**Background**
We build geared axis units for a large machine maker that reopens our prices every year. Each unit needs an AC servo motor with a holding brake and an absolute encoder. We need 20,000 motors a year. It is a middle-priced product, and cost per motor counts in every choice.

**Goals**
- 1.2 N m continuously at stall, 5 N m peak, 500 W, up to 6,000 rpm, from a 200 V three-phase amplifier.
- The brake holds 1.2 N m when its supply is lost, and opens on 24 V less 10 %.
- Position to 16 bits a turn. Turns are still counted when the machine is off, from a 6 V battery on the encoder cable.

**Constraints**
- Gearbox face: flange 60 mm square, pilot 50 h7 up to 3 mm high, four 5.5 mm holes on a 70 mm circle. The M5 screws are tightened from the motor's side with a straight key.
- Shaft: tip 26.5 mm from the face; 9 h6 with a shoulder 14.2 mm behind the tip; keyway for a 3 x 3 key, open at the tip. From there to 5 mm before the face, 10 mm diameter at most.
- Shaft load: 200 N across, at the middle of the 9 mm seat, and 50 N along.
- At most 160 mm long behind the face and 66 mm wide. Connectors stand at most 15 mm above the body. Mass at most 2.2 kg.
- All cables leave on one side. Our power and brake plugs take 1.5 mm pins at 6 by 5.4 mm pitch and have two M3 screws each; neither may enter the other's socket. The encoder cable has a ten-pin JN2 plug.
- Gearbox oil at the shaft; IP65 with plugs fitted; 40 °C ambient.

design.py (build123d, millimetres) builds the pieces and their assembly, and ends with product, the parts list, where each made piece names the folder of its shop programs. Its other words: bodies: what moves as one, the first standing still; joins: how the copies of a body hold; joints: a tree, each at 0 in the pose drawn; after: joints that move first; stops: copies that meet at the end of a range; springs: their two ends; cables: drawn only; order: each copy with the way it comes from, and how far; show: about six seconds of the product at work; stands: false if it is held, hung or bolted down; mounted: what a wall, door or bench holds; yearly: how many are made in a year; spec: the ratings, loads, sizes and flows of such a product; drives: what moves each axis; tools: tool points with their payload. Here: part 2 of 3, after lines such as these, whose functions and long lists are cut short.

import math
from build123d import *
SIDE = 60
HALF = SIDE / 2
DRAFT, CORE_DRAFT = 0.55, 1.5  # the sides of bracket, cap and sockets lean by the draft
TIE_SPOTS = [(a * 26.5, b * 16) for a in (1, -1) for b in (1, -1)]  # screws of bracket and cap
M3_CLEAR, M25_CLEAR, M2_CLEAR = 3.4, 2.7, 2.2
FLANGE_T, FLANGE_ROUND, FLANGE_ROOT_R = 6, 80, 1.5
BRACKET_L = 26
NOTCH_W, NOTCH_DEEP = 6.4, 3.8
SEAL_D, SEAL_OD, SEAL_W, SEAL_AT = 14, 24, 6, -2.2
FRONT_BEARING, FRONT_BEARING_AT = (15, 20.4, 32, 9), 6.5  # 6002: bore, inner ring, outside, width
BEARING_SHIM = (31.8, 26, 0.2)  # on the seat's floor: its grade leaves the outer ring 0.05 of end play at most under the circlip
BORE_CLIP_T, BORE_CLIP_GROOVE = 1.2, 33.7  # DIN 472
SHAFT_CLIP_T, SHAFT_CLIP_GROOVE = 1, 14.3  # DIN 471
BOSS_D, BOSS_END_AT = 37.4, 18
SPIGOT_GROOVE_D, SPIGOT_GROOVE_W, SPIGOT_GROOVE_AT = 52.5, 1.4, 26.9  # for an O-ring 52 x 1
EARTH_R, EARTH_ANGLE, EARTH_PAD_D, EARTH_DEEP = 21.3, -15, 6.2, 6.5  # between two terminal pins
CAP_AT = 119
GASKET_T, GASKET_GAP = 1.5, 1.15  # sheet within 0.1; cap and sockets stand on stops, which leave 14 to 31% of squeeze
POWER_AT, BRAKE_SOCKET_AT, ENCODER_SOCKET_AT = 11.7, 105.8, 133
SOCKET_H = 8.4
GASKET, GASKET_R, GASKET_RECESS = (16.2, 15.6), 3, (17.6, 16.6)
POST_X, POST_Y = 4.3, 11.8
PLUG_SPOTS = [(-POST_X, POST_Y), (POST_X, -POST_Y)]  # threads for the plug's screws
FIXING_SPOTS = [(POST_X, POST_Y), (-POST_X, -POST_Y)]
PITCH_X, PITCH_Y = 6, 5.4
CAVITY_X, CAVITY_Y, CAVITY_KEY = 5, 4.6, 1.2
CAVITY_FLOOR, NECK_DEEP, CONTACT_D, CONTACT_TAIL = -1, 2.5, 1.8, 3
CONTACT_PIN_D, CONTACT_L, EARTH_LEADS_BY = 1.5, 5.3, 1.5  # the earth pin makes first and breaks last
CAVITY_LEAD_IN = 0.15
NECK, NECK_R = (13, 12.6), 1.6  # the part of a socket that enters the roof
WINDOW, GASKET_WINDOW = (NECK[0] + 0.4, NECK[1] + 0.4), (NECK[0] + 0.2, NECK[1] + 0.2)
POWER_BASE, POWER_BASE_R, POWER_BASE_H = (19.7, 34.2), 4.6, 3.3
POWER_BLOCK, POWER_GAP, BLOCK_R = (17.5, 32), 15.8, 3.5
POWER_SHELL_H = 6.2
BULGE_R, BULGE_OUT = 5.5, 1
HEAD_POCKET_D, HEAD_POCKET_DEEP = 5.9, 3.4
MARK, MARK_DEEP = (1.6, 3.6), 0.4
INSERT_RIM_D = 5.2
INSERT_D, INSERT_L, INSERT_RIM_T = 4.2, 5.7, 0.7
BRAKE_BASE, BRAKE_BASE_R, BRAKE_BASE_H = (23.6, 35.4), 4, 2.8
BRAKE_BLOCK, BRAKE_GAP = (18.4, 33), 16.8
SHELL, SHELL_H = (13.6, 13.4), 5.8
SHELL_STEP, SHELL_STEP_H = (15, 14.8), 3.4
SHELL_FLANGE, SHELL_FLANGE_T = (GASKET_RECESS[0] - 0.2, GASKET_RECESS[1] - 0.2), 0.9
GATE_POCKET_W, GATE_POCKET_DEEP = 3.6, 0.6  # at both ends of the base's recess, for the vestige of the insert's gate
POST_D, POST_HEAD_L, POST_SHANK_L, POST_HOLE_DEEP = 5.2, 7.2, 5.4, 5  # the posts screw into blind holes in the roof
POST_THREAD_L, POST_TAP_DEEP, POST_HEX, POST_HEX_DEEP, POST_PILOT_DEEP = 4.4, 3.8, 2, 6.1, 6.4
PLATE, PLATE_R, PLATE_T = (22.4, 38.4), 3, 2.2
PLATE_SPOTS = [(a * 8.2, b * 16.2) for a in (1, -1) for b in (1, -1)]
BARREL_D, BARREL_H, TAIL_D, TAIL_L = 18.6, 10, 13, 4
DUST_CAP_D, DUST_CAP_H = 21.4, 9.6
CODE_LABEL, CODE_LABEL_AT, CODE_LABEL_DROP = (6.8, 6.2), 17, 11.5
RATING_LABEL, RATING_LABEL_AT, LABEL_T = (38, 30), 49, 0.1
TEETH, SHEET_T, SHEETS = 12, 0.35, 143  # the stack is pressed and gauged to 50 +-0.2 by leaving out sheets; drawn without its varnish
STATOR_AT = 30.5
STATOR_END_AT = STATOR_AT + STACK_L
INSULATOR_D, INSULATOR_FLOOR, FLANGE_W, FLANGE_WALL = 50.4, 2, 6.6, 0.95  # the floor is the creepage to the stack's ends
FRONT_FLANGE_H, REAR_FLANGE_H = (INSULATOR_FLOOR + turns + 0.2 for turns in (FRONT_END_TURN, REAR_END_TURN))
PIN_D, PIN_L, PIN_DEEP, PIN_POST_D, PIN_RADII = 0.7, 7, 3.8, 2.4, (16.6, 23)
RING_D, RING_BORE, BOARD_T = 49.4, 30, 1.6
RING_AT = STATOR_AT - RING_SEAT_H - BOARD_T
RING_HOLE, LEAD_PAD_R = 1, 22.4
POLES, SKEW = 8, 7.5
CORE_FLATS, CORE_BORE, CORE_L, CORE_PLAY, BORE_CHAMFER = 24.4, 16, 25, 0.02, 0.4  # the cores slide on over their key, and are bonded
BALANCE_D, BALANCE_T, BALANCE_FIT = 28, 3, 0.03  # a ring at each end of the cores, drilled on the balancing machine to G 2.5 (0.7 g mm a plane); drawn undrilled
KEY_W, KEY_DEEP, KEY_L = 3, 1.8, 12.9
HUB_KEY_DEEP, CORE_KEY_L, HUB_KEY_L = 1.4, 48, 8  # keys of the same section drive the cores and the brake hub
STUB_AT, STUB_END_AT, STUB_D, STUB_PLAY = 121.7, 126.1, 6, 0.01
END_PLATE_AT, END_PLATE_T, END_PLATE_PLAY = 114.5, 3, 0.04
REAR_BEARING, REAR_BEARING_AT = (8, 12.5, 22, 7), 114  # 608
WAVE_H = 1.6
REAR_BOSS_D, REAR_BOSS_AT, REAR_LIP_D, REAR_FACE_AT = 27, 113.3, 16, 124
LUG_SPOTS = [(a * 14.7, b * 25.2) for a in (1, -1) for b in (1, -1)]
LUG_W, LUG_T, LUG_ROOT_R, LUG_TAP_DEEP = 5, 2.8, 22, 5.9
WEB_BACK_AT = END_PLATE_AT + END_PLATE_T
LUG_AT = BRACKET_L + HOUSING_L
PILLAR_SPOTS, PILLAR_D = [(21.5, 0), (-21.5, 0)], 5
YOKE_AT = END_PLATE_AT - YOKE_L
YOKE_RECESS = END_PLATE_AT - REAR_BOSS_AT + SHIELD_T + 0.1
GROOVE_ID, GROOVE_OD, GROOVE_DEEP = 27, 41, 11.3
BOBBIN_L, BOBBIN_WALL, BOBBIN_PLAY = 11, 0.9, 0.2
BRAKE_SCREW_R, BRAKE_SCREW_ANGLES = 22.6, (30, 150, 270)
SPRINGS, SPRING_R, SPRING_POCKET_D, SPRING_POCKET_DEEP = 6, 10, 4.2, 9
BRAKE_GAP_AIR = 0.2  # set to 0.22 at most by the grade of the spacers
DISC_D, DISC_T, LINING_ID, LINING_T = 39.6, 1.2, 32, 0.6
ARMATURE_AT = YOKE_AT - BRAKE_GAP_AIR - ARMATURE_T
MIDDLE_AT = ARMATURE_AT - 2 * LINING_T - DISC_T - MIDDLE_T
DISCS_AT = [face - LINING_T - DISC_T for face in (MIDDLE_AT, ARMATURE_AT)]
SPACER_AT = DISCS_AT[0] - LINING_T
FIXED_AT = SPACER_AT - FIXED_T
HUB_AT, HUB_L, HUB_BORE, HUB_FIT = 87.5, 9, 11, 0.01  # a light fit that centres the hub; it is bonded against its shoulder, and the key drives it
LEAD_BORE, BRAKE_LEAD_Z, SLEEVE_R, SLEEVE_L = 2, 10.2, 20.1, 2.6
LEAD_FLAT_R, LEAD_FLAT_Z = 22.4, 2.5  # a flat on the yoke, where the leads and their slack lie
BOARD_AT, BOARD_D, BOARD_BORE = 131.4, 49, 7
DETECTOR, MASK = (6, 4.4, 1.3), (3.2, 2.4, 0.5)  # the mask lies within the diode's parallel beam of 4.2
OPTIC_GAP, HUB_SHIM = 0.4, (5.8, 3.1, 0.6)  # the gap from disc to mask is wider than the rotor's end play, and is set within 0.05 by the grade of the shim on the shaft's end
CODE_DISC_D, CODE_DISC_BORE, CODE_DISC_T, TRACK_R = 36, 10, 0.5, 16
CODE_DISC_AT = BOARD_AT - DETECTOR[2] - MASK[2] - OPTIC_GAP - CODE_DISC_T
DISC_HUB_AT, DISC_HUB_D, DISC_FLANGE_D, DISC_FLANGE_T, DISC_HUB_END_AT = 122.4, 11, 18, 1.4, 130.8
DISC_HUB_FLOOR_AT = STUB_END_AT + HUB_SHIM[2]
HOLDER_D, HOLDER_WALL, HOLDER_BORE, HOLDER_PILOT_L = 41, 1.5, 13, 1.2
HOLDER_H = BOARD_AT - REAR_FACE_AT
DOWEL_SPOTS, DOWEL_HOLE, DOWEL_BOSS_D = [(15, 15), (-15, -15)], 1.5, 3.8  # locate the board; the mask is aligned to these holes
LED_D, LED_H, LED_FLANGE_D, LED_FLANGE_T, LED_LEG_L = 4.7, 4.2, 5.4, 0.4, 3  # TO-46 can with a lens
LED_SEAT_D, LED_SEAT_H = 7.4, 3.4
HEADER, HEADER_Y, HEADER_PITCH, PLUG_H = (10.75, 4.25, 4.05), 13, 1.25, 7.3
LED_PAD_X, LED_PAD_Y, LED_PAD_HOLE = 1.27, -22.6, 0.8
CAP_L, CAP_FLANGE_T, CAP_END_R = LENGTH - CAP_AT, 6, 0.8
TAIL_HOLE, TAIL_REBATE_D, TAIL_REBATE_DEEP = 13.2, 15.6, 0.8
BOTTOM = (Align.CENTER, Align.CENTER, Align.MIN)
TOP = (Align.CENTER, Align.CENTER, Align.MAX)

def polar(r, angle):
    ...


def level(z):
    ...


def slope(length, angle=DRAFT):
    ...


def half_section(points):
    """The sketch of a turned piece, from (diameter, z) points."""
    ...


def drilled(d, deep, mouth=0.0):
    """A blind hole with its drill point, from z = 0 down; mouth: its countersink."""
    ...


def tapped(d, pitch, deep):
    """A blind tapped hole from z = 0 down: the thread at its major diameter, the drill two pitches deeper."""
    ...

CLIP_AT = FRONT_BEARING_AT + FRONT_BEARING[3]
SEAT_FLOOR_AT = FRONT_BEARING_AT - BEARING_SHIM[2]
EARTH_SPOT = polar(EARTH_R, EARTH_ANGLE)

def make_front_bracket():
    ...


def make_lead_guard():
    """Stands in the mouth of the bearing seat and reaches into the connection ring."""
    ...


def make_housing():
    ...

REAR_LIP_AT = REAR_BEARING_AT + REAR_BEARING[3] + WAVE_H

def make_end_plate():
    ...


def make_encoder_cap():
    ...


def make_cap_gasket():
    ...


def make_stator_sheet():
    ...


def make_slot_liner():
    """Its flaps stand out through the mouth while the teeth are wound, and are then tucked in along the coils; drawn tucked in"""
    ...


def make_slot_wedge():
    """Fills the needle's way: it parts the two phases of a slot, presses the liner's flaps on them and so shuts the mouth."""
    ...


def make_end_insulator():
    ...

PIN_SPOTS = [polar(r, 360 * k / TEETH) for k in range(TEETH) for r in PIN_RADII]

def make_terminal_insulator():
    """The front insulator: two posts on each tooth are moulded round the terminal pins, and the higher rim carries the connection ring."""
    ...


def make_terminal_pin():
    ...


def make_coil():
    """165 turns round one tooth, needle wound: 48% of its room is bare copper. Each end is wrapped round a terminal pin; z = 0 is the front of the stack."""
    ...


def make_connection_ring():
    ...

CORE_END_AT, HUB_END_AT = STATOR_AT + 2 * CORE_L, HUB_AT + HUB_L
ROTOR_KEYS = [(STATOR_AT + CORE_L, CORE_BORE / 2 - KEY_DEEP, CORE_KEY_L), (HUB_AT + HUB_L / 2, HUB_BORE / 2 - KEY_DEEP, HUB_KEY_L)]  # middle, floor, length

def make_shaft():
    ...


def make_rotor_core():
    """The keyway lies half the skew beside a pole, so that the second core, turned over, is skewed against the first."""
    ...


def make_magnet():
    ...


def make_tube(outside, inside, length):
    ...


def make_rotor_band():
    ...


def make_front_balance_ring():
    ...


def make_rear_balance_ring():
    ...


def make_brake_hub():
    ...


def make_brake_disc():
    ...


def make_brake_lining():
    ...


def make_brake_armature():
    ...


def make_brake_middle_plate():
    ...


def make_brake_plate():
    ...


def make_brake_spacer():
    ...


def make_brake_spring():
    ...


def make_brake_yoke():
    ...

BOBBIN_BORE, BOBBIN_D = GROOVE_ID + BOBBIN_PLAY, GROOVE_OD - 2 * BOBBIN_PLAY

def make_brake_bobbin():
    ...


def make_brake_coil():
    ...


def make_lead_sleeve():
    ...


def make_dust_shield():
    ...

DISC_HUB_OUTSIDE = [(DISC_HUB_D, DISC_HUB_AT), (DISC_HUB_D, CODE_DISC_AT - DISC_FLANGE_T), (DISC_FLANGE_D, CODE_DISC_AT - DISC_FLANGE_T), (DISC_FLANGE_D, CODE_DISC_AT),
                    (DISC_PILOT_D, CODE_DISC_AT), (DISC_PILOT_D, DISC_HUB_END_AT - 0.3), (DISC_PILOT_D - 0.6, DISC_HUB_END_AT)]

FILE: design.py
def make_disc_hub():
    inside = [(M3_CLEAR, DISC_HUB_END_AT), (M3_CLEAR, DISC_HUB_FLOOR_AT), (STUB_D, DISC_HUB_FLOOR_AT), (STUB_D, DISC_HUB_AT + 0.3), (STUB_D + 0.6, DISC_HUB_AT)]
    with BuildPart() as hub:
        revolve(half_section([(d, z - DISC_HUB_AT) for d, z in DISC_HUB_OUTSIDE + inside]), Axis.Z)
    return hub.part


def make_code_disc():
    return make_tube(CODE_DISC_D, CODE_DISC_BORE, CODE_DISC_T)


def make_encoder_holder():
    """A cup that shields the disc's rim, seats the diode and carries the board."""
    with BuildPart() as holder:
        with BuildSketch():
            Circle(HOLDER_D / 2 + slope(HOLDER_H))
            with Locations(*PILLAR_SPOTS):
                Circle(PILLAR_D / 2)
            with Locations(*DOWEL_SPOTS):
                Circle(DOWEL_BOSS_D / 2)
        extrude(amount=HOLDER_H, taper=DRAFT)
        with BuildSketch(level(HOLDER_H)):
            Circle(HOLDER_D / 2 - HOLDER_WALL)
        extrude(amount=HOLDER_WALL - HOLDER_H, taper=DRAFT, mode=Mode.SUBTRACT)
        Cylinder(REAR_LIP_D / 2 - 0.03, HOLDER_PILOT_L, align=TOP)
        with Locations((0, -TRACK_R)):
            Cylinder(LED_SEAT_D / 2, LED_SEAT_H, align=BOTTOM)
            Cylinder(LED_D / 2 + 0.05, LED_SEAT_H, align=BOTTOM, mode=Mode.SUBTRACT)
            Cylinder(LED_FLANGE_D / 2 + 0.1, LED_FLANGE_T, align=BOTTOM, mode=Mode.SUBTRACT)
        Hole(HOLDER_BORE / 2)
        with Locations(*PILLAR_SPOTS):
            Cone(M2_CLEAR / 2, M2_CLEAR / 2 + slope(HOLDER_H), HOLDER_H, align=BOTTOM, mode=Mode.SUBTRACT)
        with Locations(level(HOLDER_H)), Locations(*DOWEL_SPOTS):
            Cylinder(DOWEL_HOLE / 2 - 0.02, BOARD_T, align=BOTTOM)
        chamfer(holder.edges().group_by(Axis.Z)[-1], 0.3)
    return holder.part


def make_encoder_board():
    with BuildPart() as board:
        with BuildSketch():
            Circle(BOARD_D / 2)
            Circle(BOARD_BORE / 2, mode=Mode.SUBTRACT)
            with Locations(*PILLAR_SPOTS):
                Circle(M2_CLEAR / 2, mode=Mode.SUBTRACT)
            with Locations((LED_PAD_X, LED_PAD_Y), (-LED_PAD_X, LED_PAD_Y)):
                Circle(LED_PAD_HOLE / 2, mode=Mode.SUBTRACT)
            with Locations(*DOWEL_SPOTS):
                Circle(DOWEL_HOLE / 2, mode=Mode.SUBTRACT)
        extrude(amount=BOARD_T)
    return board.part


def make_detector():
    with BuildPart() as detector:
        Box(*DETECTOR, align=TOP)
    return detector.part


def make_detector_mask():
    with BuildPart() as mask:
        Box(*MASK, align=TOP)
    return mask.part


def make_infrared_diode():
    with BuildPart() as diode:
        Cylinder(LED_D / 2, LED_H, align=BOTTOM)
        fillet(diode.edges().sort_by(Axis.Z)[-1], LED_D / 3)
        Cylinder(LED_FLANGE_D / 2, LED_FLANGE_T, align=BOTTOM)
        with GridLocations(2 * LED_PAD_X, 1, 2, 1):
            Box(0.5, 0.5, LED_LEG_L, align=TOP)
    return diode.part


def make_board_header():
    with BuildPart() as header:
        Box(*HEADER, align=BOTTOM)
        with Locations((0, 0, 1)):
            Box(HEADER[0] - 2, HEADER[1] - 1.2, HEADER[2], align=BOTTOM, mode=Mode.SUBTRACT)
        with Locations((0, -HEADER[1] / 2, 1)):
            Box(3, 2, HEADER[2], align=BOTTOM, mode=Mode.SUBTRACT)  # the key
    return header.part


def make_harness_plug():
    with BuildPart() as plug:
        with Locations((0, 0, 1)):
            Box(HEADER[0] - 2, HEADER[1] - 1.2, PLUG_H - 1, align=BOTTOM)
        with Locations((0, 0.5 - HEADER[1] / 2, 1)):
            Box(2.8, 1, PLUG_H - 1, align=BOTTOM)
    return plug.part


SOCKET_PINS = [(x * 2.2, y * 2.2) for x, row in ((-1, (-1, 0, 1)), (0, (-1.5, -0.5, 0.5, 1.5)), (1, (-1, 0, 1))) for y in row]


def make_encoder_socket():
    with BuildPart() as socket:
        with BuildSketch():
            RectangleRounded(*PLATE, PLATE_R)
            with Locations(*PLATE_SPOTS):
                Circle(3.2 / 2, mode=Mode.SUBTRACT)
        extrude(amount=PLATE_T)
        Cylinder(BARREL_D / 2, BARREL_H, align=BOTTOM)
        Cylinder(TAIL_D / 2, TAIL_L, align=TOP)
        with Locations((0, 0, PLATE_T)):
            Cylinder(BARREL_D / 2 - 2, BARREL_H, align=BOTTOM, mode=Mode.SUBTRACT)
            with Locations(*SOCKET_PINS):
                Cylinder(0.35, 5, align=BOTTOM)
            with Locations((BARREL_D / 2 - 2.2, 0)):
                Box(1.6, 1.6, BARREL_H - PLATE_T - 1, align=BOTTOM)  # the key
    return socket.part


def make_dust_cap():
    tab_at, tab_r, tab_t, tab_drop, eye = -12, 2.9, 1.6, 1.6, 2.2
    with BuildPart() as cap:
        Cylinder(DUST_CAP_D / 2, DUST_CAP_H, align=BOTTOM)
        fillet(cap.edges().sort_by(Axis.Z)[-1], 1.2)
        with BuildSketch(level(DUST_CAP_H - tab_drop)):
            with BuildLine():
                nose = CenterArc((tab_at, 0), tab_r, 135, 90)
                Polyline(nose @ 1, nose @ 1 + Vector(6, -6), nose @ 0 + Vector(6, 6), nose @ 0)
            make_face()
            with Locations((tab_at - 0.4, 0)):
                Circle(eye / 2, mode=Mode.SUBTRACT)
        extrude(amount=-tab_t)
        Cylinder(BARREL_D / 2 - 0.25, BARREL_H - PLATE_T, align=BOTTOM, mode=Mode.SUBTRACT)
    return cap.part


# ================================================================ Power and brake sockets; z = 0 is the roof, X runs along the shaft
CONTACT_SPOTS = [(a * PITCH_X / 2, b * PITCH_Y / 2) for a in (-1, 1) for b in (1, -1)]
BRAKE_CONTACT_SPOTS = CONTACT_SPOTS[:2]
U_SPOT, W_SPOT, PE_SPOT, V_SPOT = CONTACT_SPOTS
POWER_KEY_X, BRAKE_KEY_X = (CAVITY_X - PITCH_X) / 2, (-CAVITY_X - PITCH_X) / 2  # the front cavities' inner or outer corners are cut, so neither plug enters the other's socket


def contact_cavities(top, used, key_x):
    """Four cavities, with holes in those that are used; the front two are keyed by cut corners at key_x."""
    with BuildPart() as cavities:
        with BuildSketch(level(top)) as mouths:
            with Locations(*CONTACT_SPOTS):
                Rectangle(CAVITY_X, CAVITY_Y)
            chamfer([v for v in mouths.vertices() if abs(v.X - key_x) < 0.01], CAVITY_KEY)
        extrude(amount=CAVITY_FLOOR - top, taper=DRAFT)
        with Locations(level(CAVITY_FLOOR)), Locations(*used):
            Cylinder(CONTACT_D / 2, NECK_DEEP + CAVITY_FLOOR, align=TOP)
    return cavities.part


def socket_blocks(size, gap, foot):
    """The two raised blocks that guide the plug."""
    with BuildPart() as blocks:
        with BuildSketch(level(foot)):
            RectangleRounded(*size, BLOCK_R)
            Rectangle(SIDE, gap, mode=Mode.SUBTRACT)
        extrude(amount=SOCKET_H - foot, taper=DRAFT)
        chamfer(blocks.edges().group_by(Axis.Z)[-1], 0.15)
    return blocks.part


def power_base_outline():
    with BuildSketch() as outline:
        RectangleRounded(*POWER_BASE, POWER_BASE_R)
        with Locations((BULGE_R - BULGE_OUT - POWER_BASE[0] / 2, 0)):
            Circle(BULGE_R)
        fillet([v for v in outline.vertices() if abs(v.Y) < BULGE_R and abs(v.X + POWER_BASE[0] / 2) < 0.01], 3)
    return outline.sketch


def make_power_socket():
    with BuildPart() as socket:
        with BuildSketch():
            add(power_base_outline())
        extrude(amount=POWER_BASE_H, taper=DRAFT)
        chamfer(socket.edges().group_by(Axis.Z)[-1], 0.3)
        with BuildSketch():
            RectangleRounded(*GASKET_RECESS, GASKET_R)
        extrude(amount=GASKET_GAP, mode=Mode.SUBTRACT)
        add(socket_blocks(POWER_BLOCK, POWER_GAP, POWER_BASE_H))
        with BuildSketch(level(POWER_BASE_H)):
            RectangleRounded(*NECK, 0.6)
        extrude(amount=POWER_SHELL_H - POWER_BASE_H, taper=DRAFT)
        with BuildSketch(level(GASKET_GAP)):
            RectangleRounded(*NECK, NECK_R)
        extrude(amount=-GASKET_GAP - NECK_DEEP, taper=DRAFT)
        add(contact_cavities(POWER_SHELL_H, CONTACT_SPOTS, POWER_KEY_X), mode=Mode.SUBTRACT)
        with Locations(level(SOCKET_H)):
            with Locations(*FIXING_SPOTS):
                Cone(HEAD_POCKET_D / 2 - 0.05, HEAD_POCKET_D / 2, HEAD_POCKET_DEEP, align=TOP, mode=Mode.SUBTRACT)
                Cone(M3_CLEAR / 2 - 0.1, M3_CLEAR / 2, SOCKET_H, align=TOP, mode=Mode.SUBTRACT)
            with Locations(*PLUG_SPOTS):
                Cylinder(INSERT_RIM_D / 2 + 0.05, INSERT_RIM_T, align=TOP, mode=Mode.SUBTRACT)
                Cylinder(INSERT_D / 2 - 0.04, INSERT_L + 0.8, align=TOP, mode=Mode.SUBTRACT)
            with Locations((0, POST_Y), (0, -POST_Y)):
                Box(*MARK, MARK_DEEP, align=TOP, mode=Mode.SUBTRACT)
        # the blocks are cored from below
        with BuildSketch():
            with Locations((0, POST_Y + 0.3), (0, -POST_Y - 0.3)):
                SlotOverall(5, 2, 90)
        extrude(amount=SOCKET_H - HEAD_POCKET_DEEP - 0.8, taper=1, mode=Mode.SUBTRACT)
    return socket.part


def make_threaded_insert():
    with BuildPart() as insert:
        revolve(half_section([(3.8, 0), (INSERT_RIM_D, 0), (INSERT_RIM_D, -INSERT_RIM_T), (INSERT_D, -INSERT_RIM_T), (INSERT_D, -INSERT_L), (3, -INSERT_L), (3, -0.4)]), Axis.Z)
    return insert.part


def make_contact(length=CONTACT_L):
    """A crimp pin that is pushed in from the wire's side until its two lances latch; z = 0 is the floor of its cavity."""
    under, body = -NECK_DEEP - CAVITY_FLOOR, CONTACT_D - 0.1
    with BuildPart() as contact:
        revolve(half_section([(0, -CONTACT_TAIL), (2.4, -CONTACT_TAIL), (2.4, under), (body, under), (body, -0.5), (CONTACT_PIN_D, -0.2), (CONTACT_PIN_D, length - 0.8), (0.5, length), (0, length)]), Axis.Z)
        with BuildSketch(Plane.XZ):
            Polygon((1.05, 0), (1.25, 0), (0.7, 2.4), (0.5, 2.4), align=None)
            mirror(about=Plane.YZ)
        extrude(amount=0.3, both=True)
    return contact.part


def make_brake_socket():
    with BuildPart() as socket:
        with BuildSketch():
            RectangleRounded(*BRAKE_BASE, BRAKE_BASE_R)
        extrude(amount=BRAKE_BASE_H, taper=DRAFT)
        add(socket_blocks(BRAKE_BLOCK, BRAKE_GAP, BRAKE_BASE_H))
        with BuildSketch():
            Rectangle(*GASKET_RECESS)
            RectangleRounded(GASKET_RECESS[0] + 2 * GATE_POCKET_DEEP, GATE_POCKET_W, GATE_POCKET_DEEP / 2)
        extrude(amount=GASKET_GAP + SHELL_FLANGE_T, mode=Mode.SUBTRACT)
        Box(SHELL_STEP[0] + 0.2, SHELL_STEP[1] + 0.2, SOCKET_H, align=BOTTOM, mode=Mode.SUBTRACT)
        with Locations(level(SOCKET_H)), Locations(*PLUG_SPOTS):
            Cone(POST_D / 2 + 0.05, POST_D / 2 + 0.12, POST_HEAD_L, align=TOP, mode=Mode.SUBTRACT)
            Hole(3.2 / 2)
        # the blocks are cored from below
        with BuildSketch():
            with Locations(*[(x * 0.8, math.copysign((BRAKE_GAP + BRAKE_BLOCK[1]) / 4, y)) for x, y in FIXING_SPOTS]):
                RectangleRounded(7.4, 4.2, 1.5)
        extrude(amount=SOCKET_H - 1.8, taper=1, mode=Mode.SUBTRACT)
    return socket.part


def make_brake_insert():
    with BuildPart() as insert:
        with Locations(level(GASKET_GAP)):
            Box(*SHELL_FLANGE, SHELL_FLANGE_T, align=BOTTOM)
            Box(*SHELL_STEP, SHELL_STEP_H - GASKET_GAP, align=BOTTOM)
        with BuildSketch(level(SHELL_STEP_H)):
            RectangleRounded(*SHELL, 0.4)
        extrude(amount=SHELL_H - SHELL_STEP_H, taper=DRAFT)
        with BuildSketch(level(GASKET_GAP)):
            RectangleRounded(*NECK, NECK_R)
        extrude(amount=-GASKET_GAP - NECK_DEEP, taper=DRAFT)
        add(contact_cavities(SHELL_H, BRAKE_CONTACT_SPOTS, BRAKE_KEY_X), mode=Mode.SUBTRACT)
        chamfer([edge for mouth in insert.faces().sort_by(Axis.Z)[-1].inner_wires() for edge in mouth.edges()], CAVITY_LEAD_IN)
    return insert.part


def make_socket_post():
    """Clamps the brake socket to the roof and takes a screw of the plug; driven by a 2 mm key through its thread."""
    end = -POST_HEAD_L - POST_SHANK_L
    with BuildPart() as post:
        revolve(half_section([(0, 0), (POST_D, 0), (POST_D, -POST_HEAD_L), (3, -POST_HEAD_L), (3, end + 0.35), (2.3, end), (0, end)]), Axis.Z)
        add(tapped(3, 0.5, POST_TAP_DEEP), mode=Mode.SUBTRACT)
        Cone(1.4, 1.9, 0.5, align=TOP, mode=Mode.SUBTRACT)
        add(drilled(POST_HEX, POST_PILOT_DEEP), mode=Mode.SUBTRACT)
        with BuildSketch():
            RegularPolygon(POST_HEX / 2, 6, major_radius=False)
        extrude(amount=-POST_HEX_DEEP, mode=Mode.SUBTRACT)
    return post.part


def make_socket_gasket():
    with BuildPart() as gasket:
        with BuildSketch():
            RectangleRounded(*GASKET, GASKET_R)
            RectangleRounded(*GASKET_WINDOW, NECK_R, mode=Mode.SUBTRACT)
        extrude(amount=GASKET_T)
    return gasket.part


def make_label(size):
    with BuildPart() as label:
        with BuildSketch():
            RectangleRounded(*size, size[1] / 20)
        extrude(amount=LABEL_T)
    return label.part


# ================================================================ Standard parts
def screw_shank(d, length):
    with BuildPart() as shank:
        Cylinder(d / 2, length, align=TOP)
        chamfer(shank.edges().sort_by(Axis.Z)[0], 0.12 * d)
    return shank.part


def make_socket_screw(d, length, button=False):
    head_d, head_h, key = {2: (3.8, 2, 1.5), 2.5: (4.7, 1.4, 1.5) if button else (4.5, 2.5, 2), 3: (5.7, 1.65, 2) if button else (5.5, 3, 2.5)}[d]
    with BuildPart() as screw:
        Cylinder(head_d / 2, head_h, align=BOTTOM)
        fillet(screw.edges().sort_by(Axis.Z)[-1], 0.85 * head_h if button else 0.1 * d)
        add(screw_shank(d, length))
        with BuildSketch(level(head_h)):
            RegularPolygon(key / 2, 6, major_radius=False)
        extrude(amount=-0.55 * head_h, mode=Mode.SUBTRACT)
    return screw.part


def make_pan_screw(d, length, head_d):
    head_h = 2.4
    with BuildPart() as screw:
        Cylinder(head_d / 2, head_h, align=BOTTOM)
        fillet(screw.edges().sort_by(Axis.Z)[-1], 1.2)
        if d == 3:
            add(screw_shank(d, length))
        else:
            revolve(half_section([(0, 0), (d, 0), (d, 0.8 * d - length), (0.6, -length), (0, -length)]), Axis.Z)
        for plane in (Plane.XZ, Plane.YZ):
            with BuildSketch(plane):
                Polygon((-0.5, head_h - 1.7), (0.5, head_h - 1.7), (1.7, head_h), (-1.7, head_h), align=None)
            extrude(amount=0.35, both=True, mode=Mode.SUBTRACT)
    return screw.part


def make_inner_ring(bearing):
    return make_tube(bearing[1], bearing[0], bearing[3])


def make_outer_ring(bearing):
    with BuildPart() as ring:
        add(make_tube(bearing[2], bearing[1] + 0.6, bearing[3]))
        chamfer(ring.edges().filter_by(GeomType.CIRCLE).group_by(SortBy.RADIUS)[-1], 0.3)
    return ring.part


def make_bearing_shim():
    return make_tube(*BEARING_SHIM)


def make_o_ring(bore, cord):
    with BuildPart() as ring:
        Torus((bore + cord) / 2, cord / 2)
    return ring.part


def make_shaft_seal():
    """z = 0 is its closed back. The open side with the sprung lip faces out of the motor, toward the oil of the machine."""
    r, h, w = SEAL_D / 2, (SEAL_OD - SEAL_D) / 2, SEAL_W
    case = [(0.62, 0.08), (0.66, 0), (0.93, 0), (1, 0.1), (1, 0.9), (0.93, 1), (0.76, 1), (0.72, 0.95), (0.72, 0.28)]
    lip = [(0.3, 0.28), (0.25, 0.42), (0.3, 0.56), (0.3, 0.76), (0.36, 0.8), (0.36, 0.88), (0.3, 0.95), (0.23, 0.95), (0, 0.72), (0.17, 0.26), (0, 0.1), (0, 0.04), (0.25, 0), (0.32, 0), (0.36, 0.08)]
    with BuildPart() as seal:
        with BuildSketch(Plane.XZ):
            with BuildLine():
                Polyline(*[(r + a * h, b * w) for a, b in case], *[(r + a * w, b * w) for a, b in lip], close=True)
            make_face()
            with Locations((r + 0.34 * w, 0.66 * w)):
                Circle(0.07 * w)  # the garter spring
        revolve(axis=Axis.Z)
    return seal.part


def make_bore_circlip():
    outer, lug, band, eye, gap = BORE_CLIP_GROOVE / 2, 5.4, 3.2, 2.5, 6.6
    reach, across = outer - lug + eye, gap / 2 + eye
    turn = math.asin(across / reach)
    with BuildPart() as ring:
        with BuildSketch() as flat:
            Circle(outer + band)
            with Locations((0, -0.2 * band)):
                Circle(outer - 0.8 * band, mode=Mode.SUBTRACT)
            with Locations(Rot(0, 0, math.degrees(turn))), Locations((-gap / 4, -outer)):
                Rectangle(2 * eye + gap / 2, 2 * lug)
            mirror(about=Plane.YZ)
            Circle(outer, mode=Mode.INTERSECT)
            Rectangle(gap, 2 * outer, align=(Align.CENTER, Align.MAX), mode=Mode.SUBTRACT)
            fillet(flat.vertices(), 0.2 * band)
            with Locations(*[(side * across, -reach * math.cos(turn)) for side in (-1, 1)]):
                Circle(eye / 2, mode=Mode.SUBTRACT)
        extrude(amount=BORE_CLIP_T)
    return ring.part

def make_shaft_circlip():
    inner, lug, band, eye, wide, gap = SHAFT_CLIP_GROOVE / 2, 3.6, 2.2, 1.7, 3.4, 3.3
    across = (gap + wide) / 2
    with BuildPart() as ring:
        with BuildSketch() as flat:
            with Locations((0, 0.2 * band)):
                Circle(inner + 0.8 * band)
            with Locations((-across, -0.6 * inner), (across, -0.6 * inner)):
                Rectangle(wide, inner + lug, align=(Align.CENTER, Align.MAX))
            Circle(inner + lug, mode=Mode.INTERSECT)
            Circle(inner, mode=Mode.SUBTRACT)
            Rectangle(gap, inner + 2 * lug, align=(Align.CENTER, Align.MAX), mode=Mode.SUBTRACT)
            fillet(flat.vertices(), 0.15 * band)
            down = math.sqrt((inner + lug - eye) ** 2 - across**2)
            with Locations((-across, -down), (across, -down)):
                Circle(eye / 2, mode=Mode.SUBTRACT)
        extrude(amount=SHAFT_CLIP_T)
    return ring.part


def make_wave_washer():
    outside, inside, sheet = 21.6, 16.8, 0.3
    wave = (WAVE_H - sheet) / 2
    rims = [Edge.make_spline([(*polar(d / 2, a), wave + wave * math.cos(math.radians(3 * a))) for a in range(0, 360, 10)], periodic=True) for d in (inside, outside)]
    with BuildPart() as washer:
        extrude(Face.make_surface_from_curves(*rims), amount=sheet, dir=(0, 0, 1))
    return washer.part


def make_parallel_key(length):
    with BuildPart() as key:
        with BuildSketch():
            SlotOverall(length, KEY_W)
        extrude(amount=KEY_W)
        chamfer(key.edges().filter_by(Plane.XY), 0.2)
    return key.part


TERMINAL_T, TERMINAL_REACH, TERMINAL_BARREL, LOCK_WASHER_T = 0.5, 8, 2.2, 0.4


def make_lock_washer():
    with BuildPart() as washer:
        with BuildSketch():
            Circle(6 / 2)
            Circle(3.2 / 2, mode=Mode.SUBTRACT)
            with PolarLocations(3, 9):
                Rectangle(1.4, 0.4, mode=Mode.SUBTRACT)
        extrude(amount=LOCK_WASHER_T)
    return washer.part


def make_ring_terminal():
    with BuildPart() as terminal:
        with BuildSketch():
            Circle(5.5 / 2)
            Rectangle(TERMINAL_BARREL, TERMINAL_REACH, align=(Align.CENTER, Align.MIN))
            Circle(3.2 / 2, mode=Mode.SUBTRACT)
        extrude(amount=TERMINAL_T)
        with BuildSketch(Plane.XZ.offset(-TERMINAL_REACH)):
            with Locations((0, TERMINAL_BARREL / 2 + 0.1)):
                Circle(TERMINAL_BARREL / 2)
                Circle(0.65, mode=Mode.SUBTRACT)
        extrude(amount=4)
    return terminal.part


# ================================================================ Places
def on_axis(at, spot=(0, 0), turn=0.0, forward=False):
    """A piece's place at a station; forward: its Z points to the front."""
    return Pos(at, spot[0], HALF + spot[1]) * Plane.YZ.location * Rot(0, 0, turn) * Rot(0, 180 * forward, 0)


def on_roof(at, spot=(0, 0), high=0.0, turn=0.0):
    return Location((at + spot[0], spot[1], SIDE + high), (0, 0, turn))


def point(at, spot=(0, 0)):
    return [at, spot[0], HALF + spot[1]]


BRAKE_SCREW_SPOTS = [polar(BRAKE_SCREW_R, a) for a in BRAKE_SCREW_ANGLES]
SPRING_SPOTS = [polar(SPRING_R, 360 * k / SPRINGS) for k in range(SPRINGS)]
ROWS = [(STATOR_AT, -SKEW / 2), (STATOR_AT + CORE_L, SKEW / 2)]
BOBBIN_AT = YOKE_AT + GROOVE_DEEP - BOBBIN_L
BOARD_TOP_AT = BOARD_AT + BOARD_T
TERMINAL_TURN = EARTH_ANGLE + 16

if __name__ == "__main__":
    sheet, liner, wedge, pin, coil = make_stator_sheet(), make_slot_liner(), make_slot_wedge(), make_terminal_pin(), make_coil()
    core, magnet, disc, lining, spring, spacer = make_rotor_core(), make_magnet(), make_brake_disc(), make_brake_lining(), make_brake_spring(), make_brake_spacer()
    contact, insert, post, gasket, sleeve = make_contact(), make_threaded_insert(), make_socket_post(), make_socket_gasket(), make_lead_sleeve()
    bracket_screw, cap_screw, short_screw = make_socket_screw(3, 30), make_socket_screw(3, 14), make_socket_screw(2.5, 8)
    plate_screw, lug_screw, board_screw = make_socket_screw(2.5, 16, True), make_socket_screw(2.5, 8, True), make_socket_screw(2, 14)
    power_screw, tapping_screw = make_pan_screw(3, 10, 5.6), make_pan_screw(2.9, 8, 5.5)
    assembly = Compound(children=[
        on_axis(BRACKET_L) * make_housing(),  # Housing-1
        on_axis(0) * make_front_bracket(),  # Front bracket-1
        *[on_axis(NOTCH_DEEP, spot, 0, True) * bracket_screw for spot in TIE_SPOTS],  # Bracket screw
        on_axis(SPIGOT_GROOVE_AT + SPIGOT_GROOVE_W / 2) * make_o_ring(52, 1),  # Spigot O-ring-1
        on_axis(SEAL_AT + SEAL_W, forward=True) * make_shaft_seal(),  # Shaft seal-1
        on_axis(SEAT_FLOOR_AT) * make_bearing_shim(),  # Bearing shim-1
        on_axis(FRONT_BEARING_AT) * make_outer_ring(FRONT_BEARING),  # Front bearing outer ring-1
        on_axis(FRONT_BEARING_AT) * make_inner_ring(FRONT_BEARING),  # Front bearing inner ring-1
        on_axis(CLIP_AT) * make_bore_circlip(),  # Bore circlip-1
        on_axis(FRONT_BEARING_AT - SHAFT_CLIP_T) * make_shaft_circlip(),  # Shaft circlip-1
        on_axis(BOSS_END_AT) * make_lead_guard(),  # Lead guard-1
        on_axis(BOSS_END_AT, EARTH_SPOT, TERMINAL_TURN) * make_ring_terminal(),  # Earth terminal-1
        on_axis(BOSS_END_AT + TERMINAL_T, EARTH_SPOT) * make_lock_washer(),  # Earth washer-1
        on_axis(BOSS_END_AT + TERMINAL_T + LOCK_WASHER_T, EARTH_SPOT) * make_socket_screw(3, 6, True),  # Earth screw-1
        *[on_axis(STATOR_AT + k * SHEET_T) * sheet for k in range(SHEETS)],  # Stator sheet
        *[on_axis(STATOR_AT - INSULATOR_FLOOR, turn=(k + 0.5) * 360 / TEETH) * liner for k in range(TEETH)],  # Slot liner
        *[on_axis(STATOR_AT - INSULATOR_FLOOR, turn=(k + 0.5) * 360 / TEETH) * wedge for k in range(TEETH)],  # Slot wedge
        on_axis(STATOR_AT, forward=True) * make_terminal_insulator(),  # Terminal insulator-1
        *[on_axis(STATOR_AT - FRONT_FLANGE_H + PIN_DEEP, spot, 0, True) * pin for spot in PIN_SPOTS],  # Terminal pin
        on_axis(STATOR_END_AT) * make_end_insulator(),  # End insulator-1
        *[on_axis(STATOR_AT, turn=k * 360 / TEETH) * coil for k in range(TEETH)],  # Stator coil
        on_axis(RING_AT) * make_connection_ring(),  # Connection ring-1
        on_axis(0) * make_shaft(),  # Shaft-1
        Pos(point(ROTOR_KEYS[0][0], (0, ROTOR_KEYS[0][1]))) * make_parallel_key(CORE_KEY_L),  # Core key-1
        Pos(point(ROTOR_KEYS[1][0], (0, ROTOR_KEYS[1][1]))) * make_parallel_key(HUB_KEY_L),  # Hub key-1
        on_axis(STATOR_AT, turn=-SKEW / 2) * core,  # Rotor core-1
        on_axis(CORE_END_AT, turn=SKEW / 2, forward=True) * core,  # Rotor core-2
        *[on_axis(at, polar(CORE_FLATS / 2, turn + k * 360 / POLES), turn + k * 360 / POLES) * magnet for at, turn in ROWS for k in range(POLES)],  # Magnet
        on_axis(STATOR_AT) * make_rotor_band(),  # Rotor band-1
        on_axis(STATOR_AT - BALANCE_T) * make_front_balance_ring(),  # Front balance ring-1
        on_axis(CORE_END_AT + BALANCE_T, forward=True) * make_rear_balance_ring(),  # Rear balance ring-1
        on_axis(HUB_AT) * make_brake_hub(),  # Brake hub-1
        *[on_axis(at) * disc for at in DISCS_AT],  # Brake disc
        *[on_axis(at + side) * lining for at in DISCS_AT for side in (-LINING_T, DISC_T)],  # Brake lining
        on_axis(MIDDLE_AT) * make_brake_middle_plate(),  # Brake middle plate-1
        on_axis(FIXED_AT) * make_brake_plate(),  # Brake plate-1
        on_axis(ARMATURE_AT) * make_brake_armature(),  # Brake armature-1
        *[on_axis(SPACER_AT, spot) * spacer for spot in BRAKE_SCREW_SPOTS],  # Brake spacer
        *[on_axis(FIXED_AT, spot, 0, True) * plate_screw for spot in BRAKE_SCREW_SPOTS],  # Brake plate screw
        *[on_axis(YOKE_AT - BRAKE_GAP_AIR, spot) * spring for spot in SPRING_SPOTS],  # Brake spring
        on_axis(YOKE_AT) * make_brake_yoke(),  # Brake yoke-1
        on_axis(BOBBIN_AT) * make_brake_bobbin(),  # Brake bobbin-1
        on_axis(BOBBIN_AT + BOBBIN_WALL) * make_brake_coil(),  # Brake coil-1
        *[on_roof(YOKE_AT + BRAKE_LEAD_Z, (0, y), SLEEVE_R - HALF) * sleeve for _, y in BRAKE_CONTACT_SPOTS],  # Lead sleeve
        on_axis(END_PLATE_AT - YOKE_RECESS) * make_dust_shield(),  # Dust shield-1
        on_axis(END_PLATE_AT) * make_end_plate(),  # End plate-1
        *[on_axis(WEB_BACK_AT, spot) * short_screw for spot in BRAKE_SCREW_SPOTS],  # Yoke screw
        *[on_axis(LUG_AT + LUG_T, spot) * lug_screw for spot in LUG_SPOTS],  # End plate screw
        on_axis(REAR_BEARING_AT) * make_outer_ring(REAR_BEARING),  # Rear bearing outer ring-1
        on_axis(REAR_BEARING_AT) * make_inner_ring(REAR_BEARING),  # Rear bearing inner ring-1
        on_axis(REAR_LIP_AT - WAVE_H) * make_wave_washer(),  # Wave washer-1
        on_axis(REAR_FACE_AT) * make_encoder_holder(),  # Encoder holder-1
        on_axis(REAR_FACE_AT, (0, -TRACK_R)) * make_infrared_diode(),  # Infrared diode-1
        on_axis(STUB_END_AT) * make_tube(*HUB_SHIM),  # Hub shim-1
        on_axis(DISC_HUB_AT) * make_disc_hub(),  # Disc hub-1
        on_axis(CODE_DISC_AT) * make_code_disc(),  # Code disc-1
        on_axis(DISC_HUB_END_AT) * make_socket_screw(3, 10),  # Hub screw-1
        on_axis(BOARD_AT) * make_encoder_board(),  # Encoder board-1
        on_axis(BOARD_AT, (0, -TRACK_R)) * make_detector(),  # Detector-1
        on_axis(BOARD_AT - DETECTOR[2], (0, -TRACK_R)) * make_detector_mask(),  # Detector mask-1
        *[on_axis(BOARD_TOP_AT, spot) * board_screw for spot in PILLAR_SPOTS],  # Board screw
        on_axis(BOARD_TOP_AT, (0, HEADER_Y)) * make_board_header(),  # Board header-1
        on_axis(BOARD_TOP_AT, (0, HEADER_Y)) * make_harness_plug(),  # Harness plug-1
        on_axis(CAP_AT - (GASKET_T + GASKET_GAP) / 2) * make_cap_gasket(),  # Cap gasket-1
        on_axis(CAP_AT) * make_encoder_cap(),  # Encoder cap-1
        *[on_axis(CAP_AT + CAP_FLANGE_T, spot) * cap_screw for spot in TIE_SPOTS],  # Cap screw
        on_roof(ENCODER_SOCKET_AT, high=-TAIL_REBATE_DEEP / 2) * make_o_ring(13, 1),  # Socket O-ring-1
        on_roof(ENCODER_SOCKET_AT) * make_encoder_socket(),  # Encoder socket-1
        *[on_roof(ENCODER_SOCKET_AT, spot, PLATE_T, 25 * k) * tapping_screw for k, spot in enumerate(PLATE_SPOTS)],  # Encoder socket screw
        on_roof(ENCODER_SOCKET_AT, high=PLATE_T) * make_dust_cap(),  # Dust cap-1
        on_roof(POWER_AT, high=(GASKET_GAP - GASKET_T) / 2) * gasket,  # Socket gasket-1
        on_roof(POWER_AT) * make_power_socket(),  # Power socket-1
        *[on_roof(POWER_AT, spot, SOCKET_H) * insert for spot in PLUG_SPOTS],  # Threaded insert
        *[on_roof(POWER_AT, spot, SOCKET_H - HEAD_POCKET_DEEP, 20) * power_screw for spot in FIXING_SPOTS],  # Power socket screw
        *[on_roof(POWER_AT, spot, CAVITY_FLOOR) * contact for spot in (U_SPOT, V_SPOT, W_SPOT)],  # Contact
        on_roof(POWER_AT, PE_SPOT, CAVITY_FLOOR) * make_contact(CONTACT_L + EARTH_LEADS_BY),  # Earth contact-1
        on_roof(BRAKE_SOCKET_AT, high=(GASKET_GAP - GASKET_T) / 2) * gasket,  # Socket gasket-2
        on_roof(BRAKE_SOCKET_AT) * make_brake_insert(),  # Brake socket insert-1
        on_roof(BRAKE_SOCKET_AT) * make_brake_socket(),  # Brake socket base-1
        *[on_roof(BRAKE_SOCKET_AT, spot, SOCKET_H) * post for spot in PLUG_SPOTS],  # Socket post
        *[on_roof(BRAKE_SOCKET_AT, spot, CAVITY_FLOOR) * contact for spot in BRAKE_CONTACT_SPOTS],  # Contact
        Pos(CODE_LABEL_AT, slope(CODE_LABEL_AT - FLANGE_T) - HALF, HALF - CODE_LABEL_DROP) * Rot(0, 0, DRAFT) * Rot(90, 0, 0) * make_label(CODE_LABEL),  # Code label-1
        Location((RATING_LABEL_AT, HALF, HALF), (-90, 0, 0)) * make_label(RATING_LABEL),  # Rating label-1
    ])


def copies(name, count, first=1):
    return [f"{name}-{k}" for k in range(first, first + count)]


def made(folder, material, finish, **more):
    return {"folder": folder, "material": material, "finish": finish, **more}


def bought(name, material, finish, grams, **more):
    return {"bought": name, "material": material, "finish": finish, "grams": grams, **more}


def thread(d, pitch, start, way, length, male=False):
    return {"male": male, "d": d, "pitch": pitch, "from": list(start), "to": [s + w * length for s, w in zip(start, way)]}


def put(names, way=None, travel=30, **more):
    return {"put": [names] if isinstance(names, str) else names, **({"from": way, "travel": travel} if way else {}), **more}


def lead(d, colour, *way):
    return {"d": d, "finish": f"{colour} plastic", "through": [["frame", list(p), list(heading)] for p, heading in way]}


FRONT, REAR, UP, DOWN = [-1, 0, 0], [1, 0, 0], [0, 0, 1], [0, 0, -1]
TAIL_HIGH = HALF + CAVITY_FLOOR - CONTACT_TAIL  # where a lead leaves its contact


LEAD_BEND, LOOP_RADII = 3.3, (20.6, 23.2)  # the power leads' slack lies in two layers round the bearing boss


def round_boss(at, r, angle, sense):
    """A lead's point in the bracket's room; sense: the way it runs round the boss, or 0 where it heads rearward."""
    return point(at, polar(r, angle)), (0, *polar(sense, angle + 90)) if sense else REAR


def phase_lead(colour, spot, pad, r, far):
    """Runs from its contact round the boss to the angle far, and back to its pad, so that the contact reaches out of the window."""
    x, sense, back = POWER_AT + spot[0], math.copysign(1, -spot[1]), RING_AT - LEAD_BEND
    out = min(x, back - 2 * LEAD_BEND)
    turn, last = (math.degrees(length / r) * sense for length in ((back - out) / 2, LEAD_BEND))
    return lead(1.1, colour, (point(x, (spot[1], TAIL_HIGH)), DOWN), round_boss(x, r, 90 + 20 * sense, sense), round_boss(out, r, far, sense), round_boss((out + back) / 2, r, far + turn, 0),
                round_boss(back, r, far, -sense), round_boss(back, r, pad + last, -sense), round_boss(RING_AT, LEAD_PAD_R, pad, 0))


def earth_lead():
    """The longest of the four, so that it is the last to part."""
    x, y, r = POWER_AT + PE_SPOT[0], PE_SPOT[1], LOOP_RADII[0]
    reach, back, end = polar(TERMINAL_REACH, 90 + TERMINAL_TURN), polar(1, TERMINAL_TURN - 90), BOSS_END_AT + TERMINAL_BARREL / 2 + 0.1
    at = [end - k * LEAD_BEND for k in range(5)]
    return lead(1.1, "green", (point(x, (y, TAIL_HIGH)), DOWN), (point(x - 1.4 * LEAD_BEND, (y, r)), FRONT), round_boss(at[4], r, 70, -1), round_boss(at[4], r, 25, -1), round_boss(at[3], r, 16, 0), round_boss(at[2], r, 25, 1),
                round_boss(at[2], r, 56, 1), round_boss(at[1], r, 65, 0), round_boss(end, r, 56, -1), (point(end, (EARTH_SPOT[0] + reach[0], EARTH_SPOT[1] + reach[1])), (0, *back)))


def brake_lead(spot):
    """Rises from the coil through its sleeve and lies in a loop on the yoke's flat."""
    x, y, hole, bend = BRAKE_SOCKET_AT + spot[0], spot[1], YOKE_AT + BRAKE_LEAD_Z, 2.4
    side, top, low = math.copysign(1, y), SLEEVE_R + SLEEVE_L, LEAD_FLAT_R + 0.7
    return lead(0.8, "yellow", (point(hole, (y, math.sqrt((BOBBIN_D / 2 - 0.3) ** 2 - y**2))), UP), (point(hole, (y, top)), UP), (point(hole + bend, (y, top + bend)), REAR),
                (point(hole + 2 * bend, (y + side * bend, low + 1)), (0, side, -0.4)), (point(hole + bend, (y + 2 * side * bend, low)), FRONT), (point(x + bend, (y + 2 * side * bend, low)), FRONT),
                (point(x, (y + side * bend, low + 0.2)), (0, -side, 0.1)), (point(x, (y, TAIL_HIGH)), UP))


def diode_lead(colour, y):
    return lead(0.5, colour, (point(REAR_FACE_AT - LED_LEG_L, (y, -TRACK_R)), DOWN), (point(REAR_FACE_AT - 2.6, (y, -TRACK_R - 3.5)), (0.3, 0, -1)), (point(REAR_FACE_AT + 0.6, (y, LED_PAD_Y)), REAR), (point(BOARD_AT, (y, LED_PAD_Y)), REAR))


def harness_lead(k, colour):
    """Hangs in a loop inside the cap, long enough to plug it in with the cap held aside."""
    y, plug, bend, loop, low = (k - 2.5) * HEADER_PITCH, BOARD_TOP_AT + PLUG_H, 2.2, 8, -10
    side, r = math.copysign(1, y), loop - abs(y)
    return lead(0.7, colour, (point(plug, (y, HEADER_Y)), REAR), (point(plug + bend, (y, HEADER_Y - bend)), DOWN), (point(plug + bend, (y, low)), DOWN),
                (point(plug, (side * loop, low - r)), (-0.3, side, 0)), (point(plug - bend, (side * (loop + r), low)), UP), (point(plug - bend, (side * (loop + r), HEADER_Y)), UP),
                (point(ENCODER_SOCKET_AT + 2.5, (side * loop, HEADER_Y + r + 1)), (-0.1, -side, 0.4)), (point(ENCODER_SOCKET_AT + 1.5, (side * (3 * HEADER_PITCH - abs(y)), HALF - TAIL_L)), UP))


STATOR_SHEETS, COILS, LINERS, MAGNETS = copies("Stator sheet", SHEETS), copies("Stator coil", TEETH), copies("Slot liner", TEETH), copies("Magnet", 2 * POLES)
WEDGES, PINS, LININGS, BALANCE_RINGS = copies("Slot wedge", TEETH), copies("Terminal pin", 2 * TEETH), copies("Brake lining", 4), ["Front balance ring-1", "Rear balance ring-1"]
POWER_CONTACTS, BRAKE_CONTACTS = [*copies("Contact", 3), "Earth contact-1"], copies("Contact", 2, 4)
FRONT_RINGS, REAR_RINGS = ([f"{end} bearing {ring} ring-1" for ring in ("outer", "inner")] for end in ("Front", "Rear"))

product = {
    "name": "AC servo motor, 60 mm flange, 1.2 N m, with brake and absolute encoder",
    "yearly": 20000,
    "pieces": {
        "Housing": made("housing", "aluminium 6063-T6", "black paint"),
        "Front bracket": made("front_bracket", "aluminium A380", "black paint"),  # mounting face and pilot are masked and stay bright
        "End plate": made("end_plate", "aluminium A380", "aluminium"),
        "Encoder cap": made("encoder_cap", "PBT-GF30 V0", "#e0302f plastic"),
        "Cap gasket": made("cap_gasket", "rubber FKM", "black rubber"),
        "Stator sheet": made("stator_sheet", "electrical steel M270-35A", "steel"),
        "End insulator": made("end_insulator", "PBT-GF30 V0", "#e8e2d0 plastic"),
        "Terminal insulator": made("terminal_insulator", "PBT-GF30 V0", "#e8e2d0 plastic"),
        "Lead guard": made("lead_guard", "PBT-GF30 V0", "#e8e2d0 plastic"),
        "Connection ring": made("connection_ring", "FR4", "green plastic"),
        "Shaft": made("shaft", "steel C45", "bright steel"),
        "Rotor core": made("rotor_core", "sintered steel", "steel"),
        "Front balance ring": made("front_balance_ring", "brass C260", "brass"),
        "Rear balance ring": made("rear_balance_ring", "brass C260", "brass"),
        "Brake hub": made("brake_hub", "sintered steel", "steel"),  # copper steel FC-0208
        "Brake disc": made("brake_disc", "stainless steel 304", "stainless steel"),
        "Brake armature": made("brake_armature", "steel DC01", "nickel"),
        "Brake plate": made("brake_plate", "steel DC01", "nickel"),
        "Brake middle plate": made("brake_middle_plate", "steel DC01", "nickel"),
        "Brake spacer": made("brake_spacer", "stainless steel 303", "stainless steel"),
        "Brake spring": made("brake_spring", "spring steel", "bright steel"),
        "Brake yoke": made("brake_yoke", "free-cutting steel 11SMnPb30", "zinc steel"),
        "Brake bobbin": made("brake_bobbin", "PBT-GF30 V0", "#e8e2d0 plastic"),
        "Dust shield": made("dust_shield", "galvanised steel DX51D", "zinc steel"),
        "Disc hub": made("disc_hub", "aluminium 6061-T6", "aluminium"),
        "Encoder holder": made("encoder_holder", "PBT-GF30", "black plastic"),
        "Encoder board": made("encoder_board", "FR4", "green plastic"),
        "Power socket": made("power_socket", "PBT-GF30 V0", "#45484d plastic"),
        "Socket gasket": made("socket_gasket", "rubber FKM", "black rubber"),
        "Brake socket base": made("brake_socket_base", "PBT-GF30 V0", "black plastic"),
        "Brake socket insert": made("brake_socket_insert", "PA6 V0", "#e9e0c0 plastic"),
        "Socket post": made("socket_post", "brass C360", "nickel", threads=[thread(3, 0.5, (0, 0, -POST_HEAD_L - POST_SHANK_L), UP, POST_THREAD_L, True)]),
        "Stator coil": bought("enamelled copper wire 0.25 mm, grade 2, class H: 165 turns, 7.4 ohm", "copper", "copper", 9.6),
        "Slot liner": bought("aramid paper slot liner 0.2 mm, creased, with flaps, 54 long", "aramid paper", "#efe6c8 plastic", 0.33),
        "Slot wedge": bought("aramid board strip 7 x 0.6, 58 long", "aramid paper", "#efe6c8 plastic", 0.26),
        "Terminal pin": bought("tinned brass terminal pin 0.7 x 7", "brass C260", "tin", 0.023),
        "Magnet": bought("NdFeB magnet N45UH, crowned, 25 x 9.6 x 2.6, nickel plated", "NdFeB", "nickel", 3.7),
        "Rotor band": bought("aramid cord, wound on wet with epoxy, 0.2 thick", "aramid cord", "#c9a43a plastic", 1.3, flexible=True),  # limp while it is wound, rigid once cured
        "Brake coil": bought("enamelled copper wire 0.2 mm: brake coil 24 V 10 W, 970 turns, 58 ohm", "copper", "copper", 30),
        "Lead sleeve": bought("acrylic-coated glass braid sleeve 2 x 1.1, class F, cut to length", "glass fabric", "white plastic", 0.006),
        "Brake lining": bought("resin-bonded friction ring 39.6 x 32 x 0.6, ground", "phenolic laminate", "#5a4636 plastic", 0.5),
        "Front bearing outer ring": {"bought": "BEARING 6002"},
        "Front bearing inner ring": {"bought": "BEARING 6002"},
        "Bearing shim": bought("steel shim ring 26 x 31.8 for a bearing seat of 32, graded from 0.1 to 0.5 in steps of 0.05", "spring steel", "bright steel", 0.4),
        "Rear bearing outer ring": {"bought": "BEARING 608"},
        "Rear bearing inner ring": {"bought": "BEARING 608"},
        "Shaft seal": bought("rotary shaft seal 14 x 24 x 6, type AS, nbr", "rubber", "black rubber", 3.8),
        "Bore circlip": bought("bore circlip DIN 472 32 x 1.2, groove 33.7 x 1.3", "spring steel", "blackened spring steel", 2.3, flexible=True),
        "Shaft circlip": bought("shaft circlip DIN 471 15 x 1, groove 14.3 x 1.1", "spring steel", "blackened spring steel", 0.7, flexible=True),
        "Wave washer": bought("wave spring washer for bearing 608, 21.6 x 16.8 x 0.3, 2.8 high, 62 N at 1.6", "spring steel", "bright steel", 0.35, flexible=True),
        "Core key": bought("parallel key of key steel DIN 6880, form A, 3 x 3 x 48, steel C45", "steel C45", "bright steel", 3.3),
        "Hub key": bought("parallel key DIN6885 A 3 x 3 x 8, steel C45", "steel C45", "bright steel", 0.5),
        "Spigot O-ring": {"bought": "ORING 52x1"},
        "Socket O-ring": {"bought": "ORING 13x1"},
        "Code disc": bought("glass code disc 36 x 10 x 0.5, chrome nonius tracks, 16 bit", "glass", "clear", 1.2),
        "Detector": bought("photodiode array for optical encoders, 3.3 V, two sine and cosine pairs, to 125 C", "silicon", "black plastic", 0.1),
        "Detector mask": bought("glass slit mask 3.2 x 2.4 x 0.5", "glass", "clear", 0.01),
        "Infrared diode": bought("infrared LED for encoders, TO-46 with collimating lens, 850 nm, 1.4 V 0.02 W, to 125 C, leads cropped", "glass", "clear", 0.25),
        "Hub shim": bought("shim washer 3.1 x 5.8, graded from 0.1 to 1.3 in steps of 0.05", "stainless steel 304", "stainless steel", 0.1),
        "Board header": bought("JST BM06B-GHS-TBT board header, 6 pins, keyed", "PA6", "#e9e0c0 plastic", 0.3),
        "Harness plug": bought("JST GHR-06V-S crimp plug, 6 pins, keyed", "PA6", "white plastic", 0.2),
        "Encoder socket": bought("JAE flange receptacle for JN2 plugs, 10 pins, 3 A, IP67", "PBT-GF30", "black plastic", 6),
        "Dust cap": bought("JAE 025-52209 dust cap", "rubber", "#2a2a2c plastic", 1.7),
        "Contact": bought("crimp pin contact 1.5 mm with spring lances, 250 V 16 A, tinned", "phosphor bronze", "tin", 0.16, flexible=True),  # only the lances bend
        "Earth contact": bought("crimp pin contact 1.5 mm with spring lances, long (first make, last break), 250 V 16 A, tinned", "phosphor bronze", "tin", 0.18, flexible=True),  # likewise
        "Earth terminal": bought("bare crimp ring terminal M3, 0.5 mm2", "copper", "tin", 0.2),
        "Earth washer": bought("serrated lock washer DIN 6798 A 3.2 x 6 x 0.4", "spring steel", "zinc steel", 0.06),
        "Threaded insert": bought("knurled heat-set insert M3 x 5.7 with a flange, nickel-plated brass", "brass C360", "nickel", 0.4, threads=[thread(3, 0.5, (0, 0, 0), DOWN, INSERT_L)]),
        "Code label": bought("polyester label 6.8 x 6.2, self-adhesive", "PET", "#d8d8d8 plastic", 0.01),
        "Rating label": bought("polyester label 38 x 30, self-adhesive", "PET", "#f2d916 plastic", 0.15),
        "Bracket screw": {"bought": "ISO4762 M3x30", "finish": "blackened steel"},
        "Cap screw": {"bought": "ISO4762 M3x14", "finish": "blackened steel"},
        "Yoke screw": {"bought": "ISO4762 M2.5x8"},
        "End plate screw": {"bought": "ISO7380 M2.5x8"},
        "Brake plate screw": {"bought": "ISO7380 M2.5x16"},
        "Earth screw": {"bought": "ISO7380 M3x6"},
        "Hub screw": {"bought": "ISO4762 M3x10"},
        "Board screw": {"bought": "ISO4762 M2x14"},
        "Power socket screw": {"bought": "ISO7045 M3x10", "finish": "nickel"},
        "Encoder socket screw": {"bought": "TAPPING 2.9x8", "finish": "blackened steel"},
    },
    "bodies": {
        "frame": ["Housing-1"],
        # The discs also float along their hub and the middle plate along the spacers, so that all four faces share the gap when the brake opens
        "rotor": ["Shaft-1", "Core key-1", "Hub key-1", *copies("Rotor core", 2), *MAGNETS, "Rotor band-1", FRONT_RINGS[1], REAR_RINGS[1], "Shaft circlip-1",
                  *BALANCE_RINGS, "Brake hub-1", *copies("Brake disc", 2), *LININGS, "Hub shim-1", "Disc hub-1", "Code disc-1", "Hub screw-1"],
        "armature": ["Brake armature-1"],
    },
    "joins": [
        *[[a, b, "glue"] for a, b in zip(STATOR_SHEETS[1:], STATOR_SHEETS)],  # bonding varnish
        *[[name, "Housing-1", "press"] for name in STATOR_SHEETS],  # shrunk in as one stack, with the housing at 150 C
        ["Terminal insulator-1", STATOR_SHEETS[0], "glue"], ["End insulator-1", STATOR_SHEETS[-1], "glue"],  # pegged, then held by coils and varnish
        *[[name, "Terminal insulator-1", "tie"] for name in COILS],
        *[[a, b, "glue"] for a, b in (*zip(LINERS, COILS), *zip(WEDGES, LINERS))],  # impregnating varnish
        *[join for k, name in enumerate(PINS) for join in (["Terminal insulator-1", name, "overmould"], [name, COILS[k // 2], "solder"], [name, "Connection ring-1", "solder"])],
        ["Lead guard-1", "Front bracket-1", "glue"],
        *[[name, "Shaft-1", "press"] for name in (*BALANCE_RINGS, "Brake hub-1", FRONT_RINGS[1], REAR_RINGS[1])],
        *[[name, "Shaft-1", "glue"] for name in (*copies("Rotor core", 2), *BALANCE_RINGS, "Brake hub-1")],  # retaining compound for 180 C; the keys carry the torque
        *[[name, f"Rotor core-{k // POLES + 1}", "glue"] for k, name in enumerate(MAGNETS)],
        ["Rotor band-1", "Magnet-1", "tie"],  # wound over all sixteen
        *[[name, f"Brake disc-{k // 2 + 1}", "glue"] for k, name in enumerate(LININGS)],
        ["Brake coil-1", "Brake bobbin-1", "tie"], *[[name, "Brake yoke-1", "glue"] for name in ("Brake bobbin-1", "Dust shield-1")], *[[name, "Brake bobbin-1", "glue"] for name in copies("Lead sleeve", 2)],  # set in epoxy
        ["Shaft seal-1", "Front bracket-1", "press"], ["Bore circlip-1", "Front bracket-1", "snap"], ["Shaft circlip-1", "Shaft-1", "snap"],
        ["Code disc-1", "Disc hub-1", "glue"], ["Infrared diode-1", "Encoder holder-1", "glue"],
        ["Detector-1", "Encoder board-1", "solder"], ["Detector mask-1", "Detector-1", "glue"],
        ["Board header-1", "Encoder board-1", "solder"], ["Harness plug-1", "Board header-1", "press"],  # held by its own latch
        ["Dust cap-1", "Encoder socket-1", "press"],
        *[[name, "Power socket-1", "press"] for name in copies("Threaded insert", 2)],  # melted in, with a knurl that stands 0.2 into the plastic
        ["Brake socket insert-1", "Brake socket base-1", "glue"],  # a bead of sealant round its flange
        # thread locker
        *[[name, "Brake yoke-1", "glue"] for name in (*copies("Brake plate screw", 3), *copies("Yoke screw", 3))], ["Hub screw-1", "Shaft-1", "glue"],
        *[[name, "Housing-1", "glue"] for name in (*copies("Bracket screw", 4), *copies("End plate screw", 4), *copies("Cap screw", 4), *copies("Socket post", 2))],
        *[[name, "End plate-1", "glue"] for name in copies("Board screw", 2)], *[[name, "Front bracket-1", "glue"] for name in copies("Power socket screw", 2)],
        # the lances hold each contact; sealant under its collar shuts its hole
        *[[name, "Power socket-1", how] for name in POWER_CONTACTS for how in ("snap", "glue")],
        *[[name, "Brake socket insert-1", how] for name in BRAKE_CONTACTS for how in ("snap", "glue")],
        ["Code label-1", "Front bracket-1", "glue"], ["Rating label-1", "Housing-1", "glue"],
    ],
    "joints": [
        {"name": "brake", "type": "slide", "on": "frame", "moves": "armature", "at": point(ARMATURE_AT), "axis": REAR, "range": [0, BRAKE_GAP_AIR]},
        {"name": "shaft", "type": "hinge", "on": "frame", "moves": "rotor", "at": point(0), "axis": REAR, "after": {"brake": BRAKE_GAP_AIR}},
    ],
    "stops": [{"joint": "brake", "at": 0, "between": ["Brake armature-1", LININGS[-1]]}, {"joint": "brake", "at": BRAKE_GAP_AIR, "between": ["Brake armature-1", "Brake yoke-1"]}],
